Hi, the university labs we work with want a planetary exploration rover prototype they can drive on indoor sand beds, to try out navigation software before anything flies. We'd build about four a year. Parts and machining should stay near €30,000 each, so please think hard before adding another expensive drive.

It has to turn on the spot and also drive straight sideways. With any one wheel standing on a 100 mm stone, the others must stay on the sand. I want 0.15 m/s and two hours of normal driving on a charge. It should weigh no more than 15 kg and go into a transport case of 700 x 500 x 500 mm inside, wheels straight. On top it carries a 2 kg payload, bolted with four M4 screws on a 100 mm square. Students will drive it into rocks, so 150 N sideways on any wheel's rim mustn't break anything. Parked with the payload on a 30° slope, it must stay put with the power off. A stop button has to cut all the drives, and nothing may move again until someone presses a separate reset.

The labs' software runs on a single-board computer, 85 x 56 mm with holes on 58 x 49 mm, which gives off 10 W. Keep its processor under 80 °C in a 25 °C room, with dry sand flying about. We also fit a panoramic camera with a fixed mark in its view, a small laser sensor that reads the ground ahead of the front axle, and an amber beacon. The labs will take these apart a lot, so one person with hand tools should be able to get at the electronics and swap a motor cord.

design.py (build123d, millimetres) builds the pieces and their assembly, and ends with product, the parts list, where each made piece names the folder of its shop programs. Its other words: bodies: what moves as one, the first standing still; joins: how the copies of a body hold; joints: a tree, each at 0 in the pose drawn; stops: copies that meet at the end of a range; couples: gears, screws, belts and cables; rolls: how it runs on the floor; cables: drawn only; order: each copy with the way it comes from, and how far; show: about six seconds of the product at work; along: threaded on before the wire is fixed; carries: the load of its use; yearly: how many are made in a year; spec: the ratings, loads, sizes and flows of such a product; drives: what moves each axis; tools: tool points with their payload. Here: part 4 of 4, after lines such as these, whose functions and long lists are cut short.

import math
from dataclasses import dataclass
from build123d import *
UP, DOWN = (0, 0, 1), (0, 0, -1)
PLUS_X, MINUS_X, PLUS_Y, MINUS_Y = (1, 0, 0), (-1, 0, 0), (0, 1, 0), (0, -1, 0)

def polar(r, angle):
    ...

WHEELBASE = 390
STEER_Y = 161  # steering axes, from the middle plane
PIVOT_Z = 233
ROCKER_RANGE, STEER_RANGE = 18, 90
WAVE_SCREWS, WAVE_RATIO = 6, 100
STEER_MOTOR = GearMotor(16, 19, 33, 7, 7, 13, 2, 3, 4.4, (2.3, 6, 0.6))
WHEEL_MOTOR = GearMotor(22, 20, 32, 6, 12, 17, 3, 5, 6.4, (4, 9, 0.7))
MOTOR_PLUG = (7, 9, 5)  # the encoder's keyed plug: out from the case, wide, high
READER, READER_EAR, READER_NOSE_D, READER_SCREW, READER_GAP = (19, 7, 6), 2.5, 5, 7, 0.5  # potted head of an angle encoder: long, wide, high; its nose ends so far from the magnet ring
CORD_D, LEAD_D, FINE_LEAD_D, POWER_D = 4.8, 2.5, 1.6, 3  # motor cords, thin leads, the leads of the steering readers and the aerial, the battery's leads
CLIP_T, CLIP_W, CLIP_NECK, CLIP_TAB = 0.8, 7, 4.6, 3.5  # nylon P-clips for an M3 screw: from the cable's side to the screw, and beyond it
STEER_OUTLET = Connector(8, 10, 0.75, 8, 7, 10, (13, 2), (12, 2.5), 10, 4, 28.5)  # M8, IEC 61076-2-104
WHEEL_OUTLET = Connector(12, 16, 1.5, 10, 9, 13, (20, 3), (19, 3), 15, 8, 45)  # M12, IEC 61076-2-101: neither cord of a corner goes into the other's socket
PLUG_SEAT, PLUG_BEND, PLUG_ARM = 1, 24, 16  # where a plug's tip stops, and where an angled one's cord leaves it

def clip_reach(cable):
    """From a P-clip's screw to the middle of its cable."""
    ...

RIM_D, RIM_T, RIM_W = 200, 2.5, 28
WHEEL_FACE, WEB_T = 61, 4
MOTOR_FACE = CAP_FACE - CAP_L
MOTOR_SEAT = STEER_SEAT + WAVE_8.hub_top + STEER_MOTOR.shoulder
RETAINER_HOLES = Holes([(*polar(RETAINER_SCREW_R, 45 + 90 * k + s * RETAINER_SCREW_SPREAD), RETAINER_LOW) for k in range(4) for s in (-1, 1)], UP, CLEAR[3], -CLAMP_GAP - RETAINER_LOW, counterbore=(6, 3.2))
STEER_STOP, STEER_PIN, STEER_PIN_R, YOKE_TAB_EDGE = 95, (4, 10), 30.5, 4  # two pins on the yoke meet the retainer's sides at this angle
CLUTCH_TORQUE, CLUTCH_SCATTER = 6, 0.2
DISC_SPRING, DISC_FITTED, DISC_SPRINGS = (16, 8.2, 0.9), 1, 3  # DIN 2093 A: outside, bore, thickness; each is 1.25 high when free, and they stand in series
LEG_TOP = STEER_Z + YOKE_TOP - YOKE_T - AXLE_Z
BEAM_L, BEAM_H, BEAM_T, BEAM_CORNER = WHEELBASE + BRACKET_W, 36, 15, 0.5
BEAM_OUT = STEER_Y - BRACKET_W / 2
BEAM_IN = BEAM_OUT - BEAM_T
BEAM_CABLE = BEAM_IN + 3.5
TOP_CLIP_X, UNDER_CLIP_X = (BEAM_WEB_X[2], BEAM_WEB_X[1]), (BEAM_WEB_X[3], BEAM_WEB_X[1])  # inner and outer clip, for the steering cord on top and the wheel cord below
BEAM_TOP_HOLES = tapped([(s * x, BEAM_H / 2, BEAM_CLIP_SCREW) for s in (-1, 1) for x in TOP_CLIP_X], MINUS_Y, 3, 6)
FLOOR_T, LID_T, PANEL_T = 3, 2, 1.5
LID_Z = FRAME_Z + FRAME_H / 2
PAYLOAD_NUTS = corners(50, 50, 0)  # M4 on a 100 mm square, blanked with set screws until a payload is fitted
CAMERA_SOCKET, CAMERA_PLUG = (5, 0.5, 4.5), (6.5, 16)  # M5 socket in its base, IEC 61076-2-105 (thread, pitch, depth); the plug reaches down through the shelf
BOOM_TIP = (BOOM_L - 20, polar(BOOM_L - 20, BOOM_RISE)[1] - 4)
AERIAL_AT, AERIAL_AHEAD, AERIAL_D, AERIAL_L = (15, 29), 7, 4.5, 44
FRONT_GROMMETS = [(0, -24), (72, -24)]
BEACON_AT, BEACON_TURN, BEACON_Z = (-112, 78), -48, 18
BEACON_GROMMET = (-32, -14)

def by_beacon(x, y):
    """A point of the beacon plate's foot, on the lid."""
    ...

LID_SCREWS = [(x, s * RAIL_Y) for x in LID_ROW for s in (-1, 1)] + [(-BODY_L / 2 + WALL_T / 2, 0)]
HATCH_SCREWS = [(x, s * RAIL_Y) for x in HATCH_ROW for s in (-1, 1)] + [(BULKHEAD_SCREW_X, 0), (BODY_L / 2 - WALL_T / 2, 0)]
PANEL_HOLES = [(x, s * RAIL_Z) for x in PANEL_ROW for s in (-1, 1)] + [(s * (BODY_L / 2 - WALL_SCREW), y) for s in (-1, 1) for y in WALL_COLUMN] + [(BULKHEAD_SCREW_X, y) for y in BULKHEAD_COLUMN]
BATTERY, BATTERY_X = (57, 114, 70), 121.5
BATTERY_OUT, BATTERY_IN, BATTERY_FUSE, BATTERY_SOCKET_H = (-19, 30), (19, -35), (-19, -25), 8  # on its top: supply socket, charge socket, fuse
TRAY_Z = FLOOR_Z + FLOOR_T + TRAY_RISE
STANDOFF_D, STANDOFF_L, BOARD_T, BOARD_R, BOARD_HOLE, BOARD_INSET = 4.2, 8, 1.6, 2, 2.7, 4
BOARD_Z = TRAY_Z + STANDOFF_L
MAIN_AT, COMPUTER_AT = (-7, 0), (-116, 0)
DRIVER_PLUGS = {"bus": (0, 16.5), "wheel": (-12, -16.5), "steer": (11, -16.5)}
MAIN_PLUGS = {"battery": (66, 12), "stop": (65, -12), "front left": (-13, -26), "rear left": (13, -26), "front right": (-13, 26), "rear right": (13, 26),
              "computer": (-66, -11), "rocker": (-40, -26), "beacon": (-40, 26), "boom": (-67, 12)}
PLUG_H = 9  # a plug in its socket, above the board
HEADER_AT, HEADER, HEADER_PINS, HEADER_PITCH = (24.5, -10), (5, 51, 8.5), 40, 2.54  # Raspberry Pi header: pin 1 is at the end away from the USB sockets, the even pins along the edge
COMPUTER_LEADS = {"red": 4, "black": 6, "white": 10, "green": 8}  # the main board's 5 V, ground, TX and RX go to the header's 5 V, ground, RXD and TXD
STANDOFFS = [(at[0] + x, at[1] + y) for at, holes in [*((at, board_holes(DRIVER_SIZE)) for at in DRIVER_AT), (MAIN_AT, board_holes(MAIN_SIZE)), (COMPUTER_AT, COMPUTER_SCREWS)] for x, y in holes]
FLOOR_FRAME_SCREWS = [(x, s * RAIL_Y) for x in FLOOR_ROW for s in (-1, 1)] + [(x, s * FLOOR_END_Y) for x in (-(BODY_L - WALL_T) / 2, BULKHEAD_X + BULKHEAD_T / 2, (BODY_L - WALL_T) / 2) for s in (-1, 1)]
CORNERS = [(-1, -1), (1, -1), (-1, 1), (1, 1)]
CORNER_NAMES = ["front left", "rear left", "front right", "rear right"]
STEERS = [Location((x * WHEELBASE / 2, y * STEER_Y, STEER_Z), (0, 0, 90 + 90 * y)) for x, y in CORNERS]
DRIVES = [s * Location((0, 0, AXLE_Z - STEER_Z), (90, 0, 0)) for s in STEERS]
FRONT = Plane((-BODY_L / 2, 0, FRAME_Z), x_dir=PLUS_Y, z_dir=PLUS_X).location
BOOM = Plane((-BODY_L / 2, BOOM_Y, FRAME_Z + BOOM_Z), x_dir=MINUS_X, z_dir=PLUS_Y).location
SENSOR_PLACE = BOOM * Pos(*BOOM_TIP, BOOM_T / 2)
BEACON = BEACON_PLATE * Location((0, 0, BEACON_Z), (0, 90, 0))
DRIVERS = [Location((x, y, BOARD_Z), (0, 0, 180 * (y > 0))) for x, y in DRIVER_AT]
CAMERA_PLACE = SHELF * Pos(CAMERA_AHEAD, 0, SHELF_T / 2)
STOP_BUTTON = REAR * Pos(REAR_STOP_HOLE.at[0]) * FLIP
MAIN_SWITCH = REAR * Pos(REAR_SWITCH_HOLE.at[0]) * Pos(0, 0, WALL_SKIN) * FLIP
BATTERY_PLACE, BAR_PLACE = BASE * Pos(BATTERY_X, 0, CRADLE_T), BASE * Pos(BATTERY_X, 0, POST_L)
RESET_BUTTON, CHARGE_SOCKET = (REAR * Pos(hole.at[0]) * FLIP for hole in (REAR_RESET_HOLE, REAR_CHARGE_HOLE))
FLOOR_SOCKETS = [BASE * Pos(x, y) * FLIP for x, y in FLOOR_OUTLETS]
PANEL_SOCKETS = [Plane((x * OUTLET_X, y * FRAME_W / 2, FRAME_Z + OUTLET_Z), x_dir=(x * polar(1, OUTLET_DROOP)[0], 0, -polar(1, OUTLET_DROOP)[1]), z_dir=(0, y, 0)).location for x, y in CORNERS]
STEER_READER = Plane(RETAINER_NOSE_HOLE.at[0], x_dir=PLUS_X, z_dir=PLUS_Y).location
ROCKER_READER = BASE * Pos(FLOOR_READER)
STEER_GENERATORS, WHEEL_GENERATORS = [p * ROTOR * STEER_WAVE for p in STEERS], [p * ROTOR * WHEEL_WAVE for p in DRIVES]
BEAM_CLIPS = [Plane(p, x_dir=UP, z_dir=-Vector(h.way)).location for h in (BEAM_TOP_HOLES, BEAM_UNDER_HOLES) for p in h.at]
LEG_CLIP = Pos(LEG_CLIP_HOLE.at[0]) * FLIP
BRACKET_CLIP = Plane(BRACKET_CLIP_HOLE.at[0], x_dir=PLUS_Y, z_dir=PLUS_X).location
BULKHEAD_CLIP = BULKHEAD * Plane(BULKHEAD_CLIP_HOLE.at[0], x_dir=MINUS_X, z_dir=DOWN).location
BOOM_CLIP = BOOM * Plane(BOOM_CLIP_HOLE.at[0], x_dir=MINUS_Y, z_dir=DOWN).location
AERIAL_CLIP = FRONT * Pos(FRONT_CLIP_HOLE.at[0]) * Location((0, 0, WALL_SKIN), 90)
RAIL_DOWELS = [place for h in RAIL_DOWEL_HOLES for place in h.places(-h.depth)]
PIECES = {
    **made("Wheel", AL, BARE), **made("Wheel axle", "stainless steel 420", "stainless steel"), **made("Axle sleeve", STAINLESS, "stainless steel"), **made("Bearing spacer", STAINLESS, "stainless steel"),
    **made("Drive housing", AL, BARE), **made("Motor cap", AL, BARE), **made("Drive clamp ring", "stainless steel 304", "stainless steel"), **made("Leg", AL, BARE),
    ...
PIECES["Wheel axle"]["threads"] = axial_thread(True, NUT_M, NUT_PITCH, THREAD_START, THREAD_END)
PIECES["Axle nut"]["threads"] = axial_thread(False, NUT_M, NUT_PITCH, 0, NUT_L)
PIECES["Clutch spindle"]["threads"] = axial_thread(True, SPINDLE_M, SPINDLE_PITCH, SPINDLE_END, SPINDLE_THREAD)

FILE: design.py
# ---------------------------------------------------------------- what moves as one

PER_UNIT = {"Bracket screw": 4, "Steering motor screw": 2, "Steering spline screw": WAVE_SCREWS, "Steering cup screw": WAVE_SCREWS, "Retainer screw": len(RETAINER_HOLES.at), "Yoke screw": 4,
            "Flange screw": 4, "Hub screw": 4, "Hub dowel": 2, "Steering stop pin": 2, "Steering reader screw": 2, "Clutch spring": DISC_SPRINGS, "Rail dowel": len(RAIL_DOWELS),
            "Housing screw": 4, "Cap screw": WAVE_SCREWS, "Wheel motor screw": 3, "Wheel cup screw": WAVE_SCREWS, "Wheel screw": 4, "Axle dowel": 2, "Steering set screw": 2, "Wheel set screw": 2,
            "Wheel bearing inner ring": 2, "Wheel bearing outer ring": 2, "Pivot bearing inner ring": 2, "Pivot bearing outer ring": 2,
            "Beam screw": 4, "Stop pin": 2, "Beam dowel": 4, "Shaft dowel": 2, "Beam clip": len(BEAM_CLIPS), "Beam clip screw": len(BEAM_CLIPS),
            "Block screw": 4, "Block dowel": 2, "Leg dowel": 2, "Wall screw": 4, "Panel screw": len(PANEL_HOLES), "Steering socket": 2, "Steering socket nut": 2}


def of(k, *names):
    """The copies that belong to corner or side k."""
    return [f"{name}-{k * PER_UNIT.get(name, 1) + i + 1}" for name in names for i in range(PER_UNIT.get(name, 1))]


def copies(name, count):
    return [f"{name}-{i + 1}" for i in range(count)]


def pair(k, first, second, how):
    """Joins each copy of the first kind to the one of the second."""
    return [[copy, of(k, second)[0], how] for copy in of(k, first)]


# At the joints, on 22.2 V, through 100 to 1 at 70%.  The bridges' current limits set the peaks.
#   Wheels: wound for 18 V, the empty pack's voltage, which gives 108 degrees a second; the controller holds them to 100 on any charge.
#   Steering: rated as its reducer is; 0.06 N m at 0.2 A and the limit of 0.223 A give 4.7 N m, under the reducer's repeated peak of 4.8.  The clutch slips at 6 N m.
STEER_RATING, WHEEL_RATING = {"rated": 2.4, "peak": 4.7, "speed": 35, "brake": False}, {"rated": 3.6, "peak": 6.2, "speed": 100, "brake": True}
ROCKERS, PINION_NAMES = ["left rocker", "right rocker"], ["front pinion", "rear pinion"]
bodies, joins, joints, stops, couples, drives = {"chassis": []}, [], [], [], [], []

for k, name in enumerate(ROCKERS):
    bodies[name] = of(k, "Beam", "Beam screw", "Stop pin", "Beam dowel", "Beam clip", "Beam clip screw", "Half shaft", "Shaft dowel", "Key", "Side gear", "Gear set screw", "V-ring", "Shaft snap ring", "Pivot bearing inner ring")
    joints.append({"name": name, "type": "hinge", "on": "chassis", "moves": name, "at": [0, 0, PIVOT_Z], "axis": [0, 1, 0], "range": [-ROCKER_RANGE, ROCKER_RANGE],
                   "holds_by": "load", "lifted": True})
    stops += [{"joint": name, "at": (1 - 2 * k) * angle, "between": [pin, f"Buffer-{2 * k + 1 + (i ^ k)}"]} for i, (pin, angle) in enumerate(zip(of(k, "Stop pin"), (ROCKER_RANGE, -ROCKER_RANGE)))]
    joins += pair(k, "Stop pin", "Beam", "press") + pair(k, "Beam dowel", "Beam", "press") + pair(k, "Shaft dowel", "Half shaft", "press") + pair(k, "Block dowel", "Pivot block", "press")
    joins += pair(k, "Axle tube", "Pivot block", "glue")
    joins += pair(k, "V-ring", "Half shaft", "press")  # it grips by its own stretch
bodies["left rocker"].append("Rocker encoder ring-1")
joins += [["Rocker encoder ring-1", "Half shaft-1", "glue"], ["Battery pad-1", "Battery bar-1", "glue"], ["Gap pad-1", "Heat bridge-1", "glue"], ["Charge socket cap-1", "Charge socket-1", "press"]]
RAIL_NAMES = copies("Bottom rail", 2) + copies("Top rail", 2)
joins += [[pin, name, "press"] for k, name in enumerate(RAIL_NAMES) for pin in of(k, "Rail dowel")] + [[pin, name, "press"] for pin, name in zip(copies("Bulkhead dowel", 2), RAIL_NAMES)]
joins += [[nut, "Lid-1", "press"] for nut in copies("Payload nut", len(PAYLOAD_NUTS))]  # self-clinching: the sheet flows into their grooves
joins += [[pin, "Differential housing-1", "press"] for pin in copies("Differential dowel", 2)]
joins += [[standoff, "Tray-1", "press"] for standoff in copies("Board standoff", len(STANDOFFS))]  # self-clinching: the sheet flows into their grooves

for k, name in enumerate(PINION_NAMES):
    bodies[name] = of(k, "Pinion", "Pinion bush", "Toe bush")
    joints.append({"name": name, "type": "hinge", "on": "chassis", "moves": name, "at": [0, 0, PIVOT_Z], "axis": [1, 0, 0]})
    joins += pair(k, "Pinion bush", "Pinion", "press") + pair(k, "Toe bush", "Pinion", "press")
    couples.append({"follows": name, "drive": "left rocker", "ratio": 2 * k - 1, "between": [f"Pinion-{k + 1}", "Side gear-1"]})
couples.append({"follows": "right rocker", "drive": "rear pinion", "ratio": -1, "between": ["Side gear-2", "Pinion-2"]})

for k, corner in enumerate(CORNER_NAMES):
    rocker, leg_body, steering, rolling = ROCKERS[k // 2], f"{corner} leg", f"{corner} steering", f"{corner} wheel"
    bodies[rocker] += of(k, "Steering bracket", "Bracket screw", "Bracket clip", "Bracket clip screw", "Motor flange", "Flange screw", "Steering motor", "Steering motor screw", "Steering circular spline",
                         "Steering spline screw", "Steering bearing outer ring", "Bearing retainer", "Retainer screw", "Steering encoder reader", "Steering reader screw")
    bodies[leg_body] = of(k, "Leg", "Steering yoke", "Steering hub", "Hub screw", "Hub dowel", "Steering stop pin", "Felt ring", "Steering flexspline", "Steering clamp ring", "Steering cup screw",
                          "Clutch spindle", "Clutch washer", "Clutch lining", "Clutch plate", "Clutch spring", "Clutch shim", "Clutch nut",
                          "Steering bearing inner ring", "Steering encoder ring", "Yoke screw", "Leg dowel", "Leg clip", "Leg clip screw", "Drive housing", "Housing screw", "Motor cap", "Cap screw",
                          "Wheel motor", "Wheel brake", "Wheel motor screw", "Wheel circular spline", "Wheel bearing outer ring", "Bearing spacer", "Housing snap ring", "Wheel seal")
    bodies[rolling] = of(k, "Wheel", "Wheel screw", "Wheel axle", "Axle dowel", "Axle sleeve", "Axle nut", "Wheel bearing inner ring", "Wheel flexspline", "Drive clamp ring", "Wheel cup screw")
    joins += pair(k, "Steering encoder ring", "Steering yoke", "glue") + pair(k, "Felt ring", "Steering yoke", "glue") + pair(k, "Clutch lining", "Steering yoke", "glue")
    joins += pair(k, "Steering bearing inner ring", "Steering hub", "glue") + pair(k, "Wheel bearing outer ring", "Drive housing", "glue")  # retaining compound in the seats
    joins += pair(k, "Steering flexspline", "Clutch spindle", "glue") + pair(k, "Wheel flexspline", "Wheel axle", "glue")  # retaining compound on the screwed faces
    joins += pair(k, "Axle nut", "Wheel axle", "glue")  # high-strength threadlocker
    joins += pair(k, "Clutch nut", "Clutch spindle", "glue")  # medium threadlocker keeps the clutch's setting
    joins += pair(k, "Wheel seal", "Drive housing", "press") + pair(k, "Leg dowel", "Leg", "press") + pair(k, "Axle dowel", "Wheel axle", "press") + pair(k, "Wheel bearing inner ring", "Wheel axle", "press")
    joins += pair(k, "Hub dowel", "Steering hub", "press") + pair(k, "Steering stop pin", "Steering yoke", "press")
    stops += [{"joint": steering, "at": angle, "between": [pin, f"Bearing retainer-{k + 1}"]} for pin, angle in zip(of(k, "Steering stop pin"), (-STEER_STOP, STEER_STOP))]
    for axis, name, on, moves, frame, way, limits, rating in (
            ("Steering", steering, rocker, leg_body, STEERS[k], [0, 0, 1], {"range": [-STEER_RANGE, STEER_RANGE]}, STEER_RATING),
            ("Wheel", rolling, leg_body, rolling, DRIVES[k], [0, 1, 0], {}, WHEEL_RATING)):
        rotor, hinge = f"{name} rotor", {"type": "hinge", "on": on, "at": [round(v, 3) for v in frame.position], "axis": way}
        bodies[rotor] = of(k, f"{axis} motor shaft", f"{axis} wave generator", f"{axis} set screw", f"{axis} E-clip")
        joints += [{"name": name, "moves": moves, **hinge, **limits}, {"name": rotor, "moves": rotor, **hinge}]
        couples.append({"follows": rotor, "drive": name, "ratio": -WAVE_RATIO, "between": of(k, f"{axis} wave generator", f"{axis} flexspline"), "unit": True})
        drives.append({"joint": name, "by": of(k, f"{axis} motor", f"{axis} motor shaft"), **rating})

# ---------------------------------------------------------------- order of assembly


def put(pieces, way=None, travel=30):
    return {"put": pieces, "from": [round(v, 4) for v in way], "travel": travel} if way else {"put": pieces}


def built(name, steps, way, travel):
    """A group that is built aside, and its way in."""
    return [{"group": name, "steps": steps}, put([f"@{name}"], way, travel)]


def way_of(place, way=UP):
    """A direction of a placed piece, in the product's frame."""
    return tuple((place * Pos(way)).position - place.position)


def generator_steps(k, axis, place):
    """Out in the open, the wave generator goes on against the shaft's shoulder, and the E-clip shuts it in."""
    first, second = of(k, f"{axis} set screw")
    return [put(of(k, f"{axis} wave generator"), way_of(place, DOWN)), put(of(k, f"{axis} E-clip"), way_of(place, PLUS_Y), 15), put([first], way_of(place, MINUS_Y)), put([second], way_of(place, PLUS_X))]


def steering_steps(k):
    """The two splines are meshed first; the wave generator comes last, from above."""
    corner, inward, aside = CORNER_NAMES[k], way_of(STEERS[k], PLUS_Y), way_of(STEERS[k], PLUS_X)
    cup = [put(of(k, "Clutch spindle")), put(of(k, "Steering flexspline"), UP), put(of(k, "Steering clamp ring"), UP), put(of(k, "Steering cup screw"), UP)]
    hub = [put(of(k, "Steering hub")), put(of(k, "Hub dowel"), DOWN), put(of(k, "Steering bearing inner ring", "Steering bearing outer ring"), DOWN),
           put(of(k, "Clutch washer"), UP), *built(f"{corner} steering cup", cup, UP, 45)]
    yoke = [put(of(k, "Steering yoke")), put(of(k, "Clutch lining"), DOWN), put(of(k, "Steering stop pin"), UP), put(of(k, "Felt ring"), UP), put(of(k, "Steering encoder ring"), UP)]
    clutch = [put([copy], DOWN) for copy in of(k, "Clutch plate", "Clutch spring", "Clutch shim", "Clutch nut")]
    drive = [put(of(k, "Motor flange")), put(of(k, "Steering motor", "Steering motor shaft"), UP), put(of(k, "Steering motor screw"), DOWN), *generator_steps(k, "Steering", STEER_GENERATORS[k])]
    return [put(of(k, "Steering bracket")), put(of(k, "Steering circular spline"), DOWN), put(of(k, "Steering spline screw"), DOWN), *built(f"{corner} steering hub", hub, DOWN, 30),
            put(of(k, "Bearing retainer"), DOWN), put(of(k, "Retainer screw"), DOWN), *built(f"{corner} yoke", yoke, DOWN, 35), put(of(k, "Hub screw"), DOWN), *clutch,
            *built(f"{corner} steering motor", drive, UP, 60), put(of(k, "Flange screw"), UP, 70), put(of(k, "Steering encoder reader"), inward), put(of(k, "Steering reader screw"), inward),
            put(of(k, "Bracket clip"), aside), put(of(k, "Bracket clip screw"), aside)]


def drive_steps(k):
    """The bearings are pressed on the bare axle and preloaded; it goes into the housing as a cartridge, and takes the flexspline afterwards."""
    corner, out, inward = CORNER_NAMES[k], way_of(DRIVES[k]), way_of(DRIVES[k], DOWN)
    inner, outer = of(k, "Wheel bearing inner ring"), of(k, "Wheel bearing outer ring")
    axle = [put(of(k, "Wheel axle")), put(of(k, "Axle dowel"), out), put([inner[1], outer[1]], inward, 35), put(of(k, "Axle sleeve"), inward), put(of(k, "Bearing spacer"), inward),
            put([inner[0], outer[0]], inward), put(of(k, "Axle nut"), inward)]
    hub = [put(of(k, "Drive housing")), *built(f"{corner} axle", axle, out, 45), put(of(k, "Housing snap ring"), out), put(of(k, "Wheel seal"), out),
           put(of(k, "Wheel flexspline"), inward), put(of(k, "Drive clamp ring"), inward), put(of(k, "Wheel cup screw"), inward)]
    drive = [put(of(k, "Motor cap")), put(of(k, "Wheel motor", "Wheel motor shaft", "Wheel brake"), inward), put(of(k, "Wheel motor screw"), out), *generator_steps(k, "Wheel", WHEEL_GENERATORS[k])]
    return [put(of(k, "Leg")), put(of(k, "Leg dowel"), UP), *built(f"{corner} hub", hub, out, 30), put(of(k, "Housing screw"), out), put(of(k, "Wheel circular spline"), inward),
            *built(f"{corner} motor", drive, inward, 30), put(of(k, "Cap screw"), inward, 95), put(of(k, "Leg clip"), inward), put(of(k, "Leg clip screw"), inward)]


def corner_steps(k):
    corner, out = CORNER_NAMES[k], (0, CORNERS[k][1], 0)
    return [*built(f"{corner} steering unit", steering_steps(k), out, 30), put(of(k, "Bracket screw"), out, 55), *built(f"{corner} drive unit", drive_steps(k), DOWN, 30), put(of(k, "Yoke screw"), UP),
            put(of(k, "Wheel"), out, 40), put(of(k, "Wheel screw"), out)]


def pivot_steps(k):
    """Each side gear is fixed on its half shaft beforehand, and goes into mesh through the window; its keyway is timed to a tooth, so the rockers are in time when both set screws point straight down."""
    out, inward = (0, 2 * k - 1, 0), (0, 1 - 2 * k, 0)
    inner, outer = of(k, "Pivot bearing inner ring"), of(k, "Pivot bearing outer ring")
    shaft = [put(of(k, "Half shaft")), put(of(k, "Shaft dowel"), out), put(of(k, "V-ring"), out)]
    axle_tube = [put(of(k, "Axle tube")), put(of(k, "Tube O-ring"), inward)]
    magnet = [put(["Rocker encoder ring-1"], inward, 60)] if k == 0 else []
    pivot = [put(of(k, "Pivot block")), put([inner[0], outer[0]], out, 55), put(of(k, "Pivot spacer"), out, 45), put([inner[1], outer[1]], out), put(of(k, "Block snap ring"), out),
             *built(f"{ROCKERS[k]} shaft", shaft, out, 105), put(of(k, "Shaft snap ring"), inward, 60), *magnet, *built(f"{ROCKERS[k]} tube", axle_tube, inward, 55),
             put(of(k, "Key"), UP), put(of(k, "Side gear"), inward), put(of(k, "Gear set screw"), DOWN)]
    return built(f"{ROCKERS[k]} pivot", pivot, out, 110)


def side_steps(k):
    out, inward = (0, 2 * k - 1, 0), (0, 1 - 2 * k, 0)
    clips, screws, top = of(k, "Beam clip"), of(k, "Beam clip screw"), len(BEAM_TOP_HOLES.at)
    beam = [put(of(k, "Beam")), put(of(k, "Beam dowel"), out), put(of(k, "Stop pin"), inward), put(clips[:top], UP), put(screws[:top], UP), put(clips[top:], DOWN), put(screws[top:], DOWN)]
    panel = [put(of(k, "Side panel")), put(of(k, "Steering socket"), inward), put(of(k, "Steering socket nut"), out)]
    return [*built(f"{ROCKERS[k]} panel", panel, out, 30), put(of(k, "Panel screw"), out), *built(f"{ROCKERS[k]} beam", beam, out, 40), put(of(k, "Beam screw"), out),
            put(copies("Steering plug", 4)[2 * k:2 * k + 2], out)]


def rail_steps(k):
    """Rail k goes onto the front wall by its dowel, and is screwed at once."""
    pins = of(k, "Rail dowel")
    steps = [put([RAIL_NAMES[k]]), put(pins[:1], MINUS_X), put(pins[1:], PLUS_X), *([put(of(k, "Bulkhead dowel"), UP)] if k < 2 else [])]
    return [{"group": f"rail {k + 1}", "steps": steps}, {"put": [f"@rail {k + 1}"], "path": [[10, 0, 0], [0, 30 * (2 * (k % 2) - 1), 0]]}, put([f"Wall screw-{(1, 2, 4, 3)[k]}"], MINUS_X)]


BEACON_WAY = (*polar(1, BEACON_TURN), 0)
pinions = [put(["Cross pin-1"]), *built("front pinion", [put(["Pinion-1"]), put(["Pinion bush-1"], MINUS_X), put(["Toe bush-1"], PLUS_X)], MINUS_X, 30),
           *built("rear pinion", [put(["Pinion-2"]), put(["Pinion bush-2"], PLUS_X), put(["Toe bush-2"], MINUS_X)], PLUS_X, 30)]
front = [put(["Front wall-1"]), put(copies("Wall grommet", 2), MINUS_X), put(["Aerial-1"], MINUS_X), put(["Aerial nut-1"], PLUS_X),
         put(["Aerial clip screw-1"], MINUS_X), put(["Aerial clip-1"], PLUS_X), put(["Aerial clip nut-1"], PLUS_X),
         *built("camera", [put(["Camera shelf-1"]), put(["Camera-1"], UP), put(copies("Camera screw", 2), DOWN), put(["Camera plug-1"], DOWN)], MINUS_X, 30), put(copies("Shelf screw", 2), PLUS_X),
         put(["Boom-1"], MINUS_X), put(copies("Boom screw", 2), PLUS_X), put(["Camera target-1"], MINUS_X), put(copies("Target screw", 2), PLUS_X),
         put(["Ground sensor-1"], PLUS_Y), put(copies("Sensor screw", 2), MINUS_Y), put(["Boom clip-1"], MINUS_Y), put(["Boom clip screw-1"], MINUS_Y)]
rear = [put(["Rear wall-1"]), put(["Stop button body-1", "Stop button head-1"], PLUS_X), put(["Stop button nut-1"], MINUS_X), put(["Stop button contacts-1"], MINUS_X),
        put(["Main switch-1"], MINUS_X, 45), put(["Main switch nut-1"], PLUS_X, 40), put(["Reset button-1"], PLUS_X), put(["Reset button nut-1"], MINUS_X),
        put(["Charge socket-1", "Charge socket cap-1"], PLUS_X), put(["Charge socket nut-1"], MINUS_X)]
bulkhead = [put(["Bulkhead-1"]), put(["Bulkhead clip-1"], MINUS_X), put(["Bulkhead clip screw-1"], MINUS_X)]
frame = [*front, *rail_steps(0), *rail_steps(1), *built("bulkhead", bulkhead, UP, 30), *rail_steps(2), *rail_steps(3), *built("rear end", rear, PLUS_X, 45), put(of(1, "Wall screw"), PLUS_X)]
lid = [put(["Lid-1"]), put(copies("Payload nut", len(PAYLOAD_NUTS)), DOWN), put(copies("Blanking screw", len(PAYLOAD_NUTS)), UP), put(["Lid grommet-1"], UP),
       put(["Beacon plate-1"], UP), put(copies("Beacon plate screw", 2), UP), put(copies("Beacon plate nut", 2), DOWN),
       put(["Beacon foot-1", "Beacon lens-1"], BEACON_WAY), put(["Beacon nut-1"], -Vector(BEACON_WAY))]
tray = [put(["Tray-1"]), put(copies("Board standoff", len(STANDOFFS)), DOWN), put(copies("Tray post", 4), DOWN), put(copies("Tray screw", 4), UP),
        put([*copies("Driver board", 4), "Main board-1", "Computer-1"], UP), put(copies("Board screw", len(STANDOFFS)), UP)]
order = [
    put(["Floor-1"]), put(copies("Wheel socket", 4), UP), put(copies("Wheel socket nut", 4), DOWN),
    *built("differential housing", [put(["Differential housing-1"]), put(copies("Differential dowel", 2), UP)], DOWN, 30), put(copies("Differential screw", 4), UP),
    *built("pinions", pinions, DOWN, 60), put(["Cross pin screw-1"], MINUS_X), put(["Cross pin screw-2"], PLUS_X), *pivot_steps(0), *pivot_steps(1),
    put(copies("Cross rail", 2), UP), put(copies("Block screw", 8), UP), put(copies("Block dowel", 4), UP),  # the screws hold the blocks while the dowels are pressed, and are tightened after
    put(["Rocker encoder reader-1"], UP), put(copies("Rocker reader screw", 2), UP), put(["Differential cover-1"], DOWN), put(copies("Cover screw", 4), DOWN),
    *built("tray", tray, UP, 30), put(copies("Tray post screw", 4), DOWN),  # with these four and the heat bridge out, it lifts through the open lid with all its boards
    *built("heat bridge", [put(["Heat bridge-1"]), put(["Gap pad-1"], DOWN)], UP, 50), put(copies("Bridge screw", 2), DOWN),
    put(["Battery cradle-1"], UP), put(copies("Battery post", 2), UP), put(copies("Battery screw", 2), DOWN),
    *built("frame", frame, UP, 130), put(copies("Floor screw", len(FLOOR_FRAME_SCREWS)), DOWN), put(copies("Buffer washer", 8)[:4], DOWN), put(copies("Buffer washer", 8)[4:], DOWN), put(copies("Buffer stud", 4) + copies("Buffer", 4), DOWN),
    *side_steps(0), *side_steps(1), *[step for k in range(4) for step in corner_steps(k)], put(copies("Wheel plug", 4), DOWN),
    put(["Battery-1"], UP, 125), *built("battery bar", [put(["Battery bar-1"]), put(["Battery pad-1"], DOWN)], UP, 55), put(copies("Battery screw", 4)[2:], UP, 55),
    *built("lid", lid, UP, 30), put(["Hatch-1"], UP), put(copies("Lid screw", len(LID_SCREWS + HATCH_SCREWS)), UP),
]

# ---------------------------------------------------------------- cables

PLUG_Z = BOARD_Z + BOARD_T + PLUG_H


def at(frame, *point):
    return tuple((frame * Pos(*point)).position)


def clip_height(d):
    return d / 2 + 0.1 + CLIP_T


def in_clip(place, d, along):
    """On the axis of a P-clip's loop."""
    return at(place, -clip_reach(d), along, clip_height(d))


def main_plug(name, aside=0, ahead=0):
    return MAIN_AT[0] + MAIN_PLUGS[name][0] + ahead, MAIN_AT[1] + MAIN_PLUGS[name][1] + aside, PLUG_Z


def driver_plug(k, name):
    return at(DRIVERS[k], *DRIVER_PLUGS[name], BOARD_T + PLUG_H)


def cable(d, finish, *points):
    """Each point: the body, if it is not the chassis, the place and the direction."""
    points = [p if len(p) == 3 else ("chassis", *p) for p in points]
    return {"d": d, "finish": finish, "through": [[body, [round(v, 2) for v in place], [round(v, 3) for v in Vector(way).normalized()]] for body, place, way in points]}


def arch(start, way, end, d=3, finish="grey plastic", lift=0):
    """A short lead inside the body, which comes down on its socket in a bow; lifted, it passes over its neighbours."""
    span = Vector(end[0] - start[0], end[1] - start[1])
    r = min(span.length / 2, 11)
    return cable(d, finish, (start, way), (Vector(end) - span.normalized() * r + Vector(0, 0, r + lift), span), (end, DOWN))


def corner_cables(k):
    """The cords to the two motors, the lead on to the angle reader, and the leads inside the body."""
    (x, y), corner = CORNERS[k], CORNER_NAMES[k]
    rocker, leg_body, along, out, inward = ROCKERS[k // 2], f"{corner} leg", (x, 0, 0), (0, y, 0), (0, -y, 0)
    on_beam = lambda reach, z: (x * reach, y * BEAM_CABLE, PIVOT_Z + z * (BEAM_H / 2 + clip_height(CORD_D)))
    steer = lambda point, way: (rocker, at(STEERS[k], *point), way_of(STEERS[k], way))
    plug_x, plug_z = STEER_MOTOR.d / 2 + MOTOR_PLUG[0], MOTOR_SEAT + STEER_MOTOR.length - 3
    side, under, beam_top = PANEL_SOCKETS[k], FLOOR_SOCKETS[k], on_beam(0, 1)[2]
    steering = cable(CORD_D, "black rubber", (at(side, PLUG_ARM, 0, PLUG_BEND), way_of(side, PLUS_X)),
                     ((x * 50, y * (BEAM_OUT + 20), beam_top - 2), (x, 0.3 * y, -0.1)), (rocker, (x * 92, y * BEAM_OUT, beam_top), (x, -1.3 * y, 0)),  # the loop gives the rocker its travel, on bends of 3.5 diameters or more
                     (rocker, on_beam(TOP_CLIP_X[0] - CLIP_W / 2, 1), along), (rocker, on_beam(TOP_CLIP_X[1] + 4, 1), along), steer((plug_x - 3.5, MOTOR_PLUG[1] / 2, plug_z), MINUS_Y))
    clipped = [steer(in_clip(BRACKET_CLIP, FINE_LEAD_D, s * CLIP_W / 2), DOWN) for s in (1, -1)]  # below the clip it lies against the bracket, clear of the wheel at full lock
    reader = cable(FINE_LEAD_D, "light grey plastic", steer((plug_x, 0, plug_z), PLUS_X), steer((43, 5, 66), DOWN), steer((31, 11, 57), (-1, 0.3, -0.3)), *clipped,
                   steer((24.4, 22, 19), (-0.15, 0.75, -0.65)), steer((12, 27, 10), (-1, 0, -0.2)), steer(at(STEER_READER, 0, -READER[1] / 2, READER[2] / 2), DOWN))
    wheel = cable(CORD_D, "black rubber", (at(under, 0, 0, WHEEL_OUTLET.plug_l), DOWN),
                  (rocker, (x * 41, y * 103, PIVOT_Z - 45), (0, y, -0.5)), (rocker, (x * 50, y * 124, PIVOT_Z - 45), (x, y, 0.7)),  # a loop of 100 gives the rocker its travel, up to the buffers
                  (rocker, on_beam(UNDER_CLIP_X[0] - 5, -1), along), (rocker, on_beam(UNDER_CLIP_X[1] + 4, -1), along),
                  (rocker, (x * (WHEELBASE / 2 - 22), y * (BEAM_IN - 4), PIVOT_Z - 20), (x, -0.7 * y, 0.6)),  # the loop gives the steering its quarter turn each way, up to the stops
                  (rocker, (x * (WHEELBASE / 2 + 23), y * (BEAM_IN - 48), PIVOT_Z - 30), DOWN), (leg_body, at(DRIVES[k], 16, LEG_TOP + 1.5, -30), way_of(DRIVES[k], (0.15, -0.25, 0.8))),
                  *[(leg_body, in_clip(DRIVES[k] * LEG_CLIP, CORD_D, s * 5), DOWN) for s in (-1, 1)],
                  (leg_body, at(DRIVES[k], 0, WHEEL_MOTOR.d / 2 + 4, MOTOR_FACE - WHEEL_MOTOR.length + 5.6), inward))
    return [steering, reader, wheel, arch(at(side, 0, 0, -STEER_OUTLET.tail), inward, driver_plug(k, "steer")), arch(at(under, 0, 0, -WHEEL_OUTLET.tail), UP, driver_plug(k, "wheel")),
            arch(main_plug(corner), UP, driver_plug(k, "bus"))]


def inside(frame, x, y, z):
    """Straight through a hole in an end wall, inward."""
    return at(frame, x, y, z), PLUS_X


on_battery = lambda socket, aside=0: at(BATTERY_PLACE, socket[0], socket[1] + aside, BATTERY[2] + BATTERY_SOCKET_H)
by_bulkhead = lambda s: [((x, y + s * POWER_D / 2, z), DOWN) for x, y, z in (in_clip(BULKHEAD_CLIP, 2 * POWER_D, t * CLIP_W / 2) for t in (1, -1))]
computer_socket = lambda x, y, z: (COMPUTER_AT[0] + x, COMPUTER_AT[1] + y, BOARD_Z + BOARD_T + z)
header_pin = lambda n: computer_socket(HEADER_AT[0] + HEADER_PITCH * (0.5 - n % 2), HEADER_AT[1] + HEADER_PITCH * (math.ceil(n / 2) - (HEADER_PINS / 2 + 1) / 2), HEADER[2])

# Supply rails
#   22.2 V, 10 A at most: the battery, with its own protection board, thermistor and 10 A fuse, through the main switch to the main board.  It is charged in place, by the socket on the rear wall.
#     An electrolytic of 100 uF and a suppressor at the board's inlet keep the peak at switching on to about 28 V; the converters bear 36.
#   Motor rail, 22.2 V, 3.2 A running and at most 6.4 A at the current limits: through a transistor, which starts it softly, and a relay in series.  Each of the stop button's two contacts opens one of them.
#     The relay holds itself, so after a stop the rail stays dead until the reset button is pressed.  The controller reads the button, the relay and both sides of its contact.  Suppressors clamp the rail.
#   Brake rail, 12 V, 0.53 A of 1 A: a converter on the main board, by a 1 A fuse and the relay's holding circuit.  It keeps within 2% from the full pack (25.2 V) to the empty one (18 V).
#     A stop, a flat battery or a dead controller closes all four brakes.  Each driver board reads its brake's coil, and drives the wheel only while that is fed.
#   5 V, 3 A: a converter on the main board, by a 2 A fuse, for the computer and its camera.  3.3 V: a regulator on each board, for its controller and sensors.
# Loads
#   Each wheel motor (0.8 A, limit 1.37 A), its encoder and its brake (12 V, 125 mA): one bridge and the brake output of the corner's driver board, by the M12 socket in the floor and the cord under the beam.
#   Each steering motor (0.2 A, limit 0.223 A), its encoder and the angle reader: the other bridge, by the M8 socket in the side panel and the cord on the beam; a thin lead runs on from the motor's plug to the reader.
#   Each driver board: motor rail (by a 2 A fuse of its own), brake rail and CAN, by its bus cable from the main board.
#   Rocker angle reader, ground sensor (3.3 V) and beacon (22.2 V, 45 mA, by a 0.25 A fuse): each by its own lead from the main board.
#   Computer: 5 V and a serial line from the main board.  Camera: USB, by its M5 plug.  Aerial: coaxial lead from the computer.
# The plugs at the boards and the ties behind the grommets are left out; clips and grommets close round their leads as these are laid
cables = [
    *[c for k in range(4) for c in corner_cables(k)],
    cable(POWER_D, "red plastic", (on_battery(BATTERY_OUT, 4), UP), ((BATTERY_X - 8, 58, 358), PLUS_Y), ((BATTERY_X - 12, 88, 325), DOWN), (at(MAIN_SWITCH, 0, 0, -28), PLUS_X)),
    cable(POWER_D, "red plastic", (at(MAIN_SWITCH, 0, -9.5, -28), MINUS_X), ((96, 76, 312), (-0.5, -0.4, 1)), ((82, 36, 358), (-0.35, -1, 0.1)), *by_bulkhead(1), (main_plug("battery", 2.5), DOWN)),
    cable(POWER_D, "black plastic", (on_battery(BATTERY_OUT, -4), UP), ((86, 15, 359), (-1, -0.6, 0)), *by_bulkhead(-1), (main_plug("battery", -2.5), DOWN)),
    cable(3.5, "black plastic", (at(CHARGE_SOCKET, 0, -2, -18.5), MINUS_X), ((134, -84, 318), UP), ((138, -58, 360), PLUS_Y), (on_battery(BATTERY_IN), DOWN)),
    *[cable(1.5, "yellow plastic", (at(STOP_BUTTON, t * 4.4, s * 6.65, -34), MINUS_X), ((104, 82 + 2 * t, 357 + 2 * s), MINUS_X), ((58 + 2 * t, 36, 350 + 2 * s), (-0.2, -1, -0.2)),
            (main_plug("stop", 1.5 + 1.5 * s, 1.5 * t), DOWN)) for s in (-1, 1) for t in (-1, 1)],
    *[cable(1.5, "blue plastic", (at(RESET_BUTTON, s * 2.5, 0, -23), MINUS_X), ((104, -80 - 2 * s, 355), MINUS_X), ((62, -46, 342 + 2 * s), (-0.2, 1, -0.4)), (main_plug("stop", -3, 1.5 * s), DOWN)) for s in (-1, 1)],
    *[arch(main_plug("computer", 3.96 * (1.5 - k)), UP, header_pin(pin), 1.6, f"{colour} plastic", lift=3 * max(2 - k, 0)) for k, (colour, pin) in enumerate(COMPUTER_LEADS.items())],
    cable(LEAD_D, "black plastic", (at(ROCKER_READER, 0, -READER[1] / 2, READER[2] / 2), MINUS_Y), ((0, -90, TRAY_Z + 4), UP), ((0, -76, 304), (0, 1, 0.6)), ((-26, -42, 322), (-1, 1, 0)), (main_plug("rocker"), DOWN)),
    cable(LEAD_D, "light grey plastic", (at(BEACON, 0, 0, -8), -Vector(BEACON_WAY)), ((*by_beacon(*BEACON_GROMMET), LID_Z + 3), DOWN), ((*by_beacon(*BEACON_GROMMET), LID_Z - 12), DOWN), ((-70, 50, 330), (1, -0.5, 0)), (main_plug("beacon"), DOWN)),
    cable(LEAD_D, "black rubber", (at(SENSOR_PLACE, -6, 8, 5), (1, 0, 0.3)), (at(BOOM, 80, 20.5, 6), (1, -0.3, 0)), (at(BOOM, 56, 18.2, 0), (1, 0, -0.09)), (at(BOOM, 11, 17.5, -3), (1, -0.1, 0)), (at(BOOM, 2.6, 9.5, -6), DOWN),
          *[(in_clip(BOOM_CLIP, LEAD_D, s * CLIP_W / 2), MINUS_X) for s in (1, -1)], (at(BOOM, 29, 1, -18), MINUS_Y), (at(BOOM, 22, 0, -35), (1, -1, 0)), inside(FRONT, *FRONT_GROMMETS[1], -3), inside(FRONT, *FRONT_GROMMETS[1], 12), ((-85, 50, 320), (1, -0.5, 0)), (main_plug("boom"), DOWN)),
    cable(LEAD_D, "black rubber", (at(CAMERA_PLACE, 0, 0, -CAMERA_PLUG[1]), DOWN), inside(FRONT, *FRONT_GROMMETS[0], -3), inside(FRONT, *FRONT_GROMMETS[0], 6),
          ((-149, 30, 306), PLUS_Y), ((-145, 54, 303), (0.3, 1, -0.2)), ((-130, 66, 299), PLUS_X), (computer_socket(-1, 41.5, 10), MINUS_Y)),
    cable(FINE_LEAD_D, "black plastic", inside(FRONT, *AERIAL_AT, 8), (at(FRONT, -15, 32, 20), MINUS_Y), *[(in_clip(AERIAL_CLIP, FINE_LEAD_D, s * CLIP_W / 2), MINUS_Y) for s in (-1, 1)],
          (at(FRONT, -80, 30, 18), (1, 0, -0.6)), (computer_socket(-20, -25, 3), DOWN)),
]

PAYLOAD, SPOT_TURN = 2, round(math.degrees(math.atan2(WHEELBASE / 2, STEER_Y)))

product = {
    "name": "Four-wheel rocker rover",
    "yearly": 4,
    "pieces": PIECES,
    "bodies": bodies,
    "joins": joins,
    "joints": joints,
    "stops": stops,
    "couples": couples,
    "drives": drives,
    "rolls": {"along": [-1, 0, 0], "wheels": [[f"{corner} wheel", f"Wheel-{k + 1}"] for k, corner in enumerate(CORNER_NAMES)]},
    "cables": cables,
    "order": order,
    "show": [
        {"move": {"roll": 160, "left rocker": 11}, "seconds": 0.9}, {"move": {"roll": 550, "left rocker": -11}, "seconds": 2.2}, {"move": {"roll": 710, "left rocker": 0}, "seconds": 0.9},
        {"move": {f"{c} steering": -SPOT_TURN * x * y for c, (x, y) in zip(CORNER_NAMES, CORNERS)}, "seconds": 1.5}, {"move": {f"{c} steering": 45 for c in CORNER_NAMES}, "seconds": 2.8}],
    "tools": [{"on": "Lid-1", "at": [0, 0, LID_Z + LID_T], "payload_kg": PAYLOAD}],
    "carries": [{"on": ["Lid-1"], "newtons": round(9.81 * PAYLOAD)}],
    "spec": {"grams": 12000, "volts": 22.2, "watts": 81, "run_hours": 2,  # the mass is an estimate
             "loads": [{"joint": "left rocker", "newton_metres": 15},
                       {"joint": "front left wheel", "newton_metres": WHEEL_RATING["peak"]},
                       {"joint": "front left steering", "newton_metres": round(CLUTCH_TORQUE * (1 + CLUTCH_SCATTER), 1)},  # a stone strikes the wheel's edge, and the clutch slips
                       {"on": "Wheel-1", "newtons": 150, "way": list(PLUS_Y), "at": list(at(DRIVES[0], 0, -RIM_D / 2, WHEEL_FACE))},  # the laden rover's weight, sideways on one rim
                       {"on": "Boom-1", "newtons": 100, "way": list(PLUS_Y), "at": list(at(BOOM, *BOOM_TIP, 0))}]},  # it swings against a rock in a turn on the spot
}
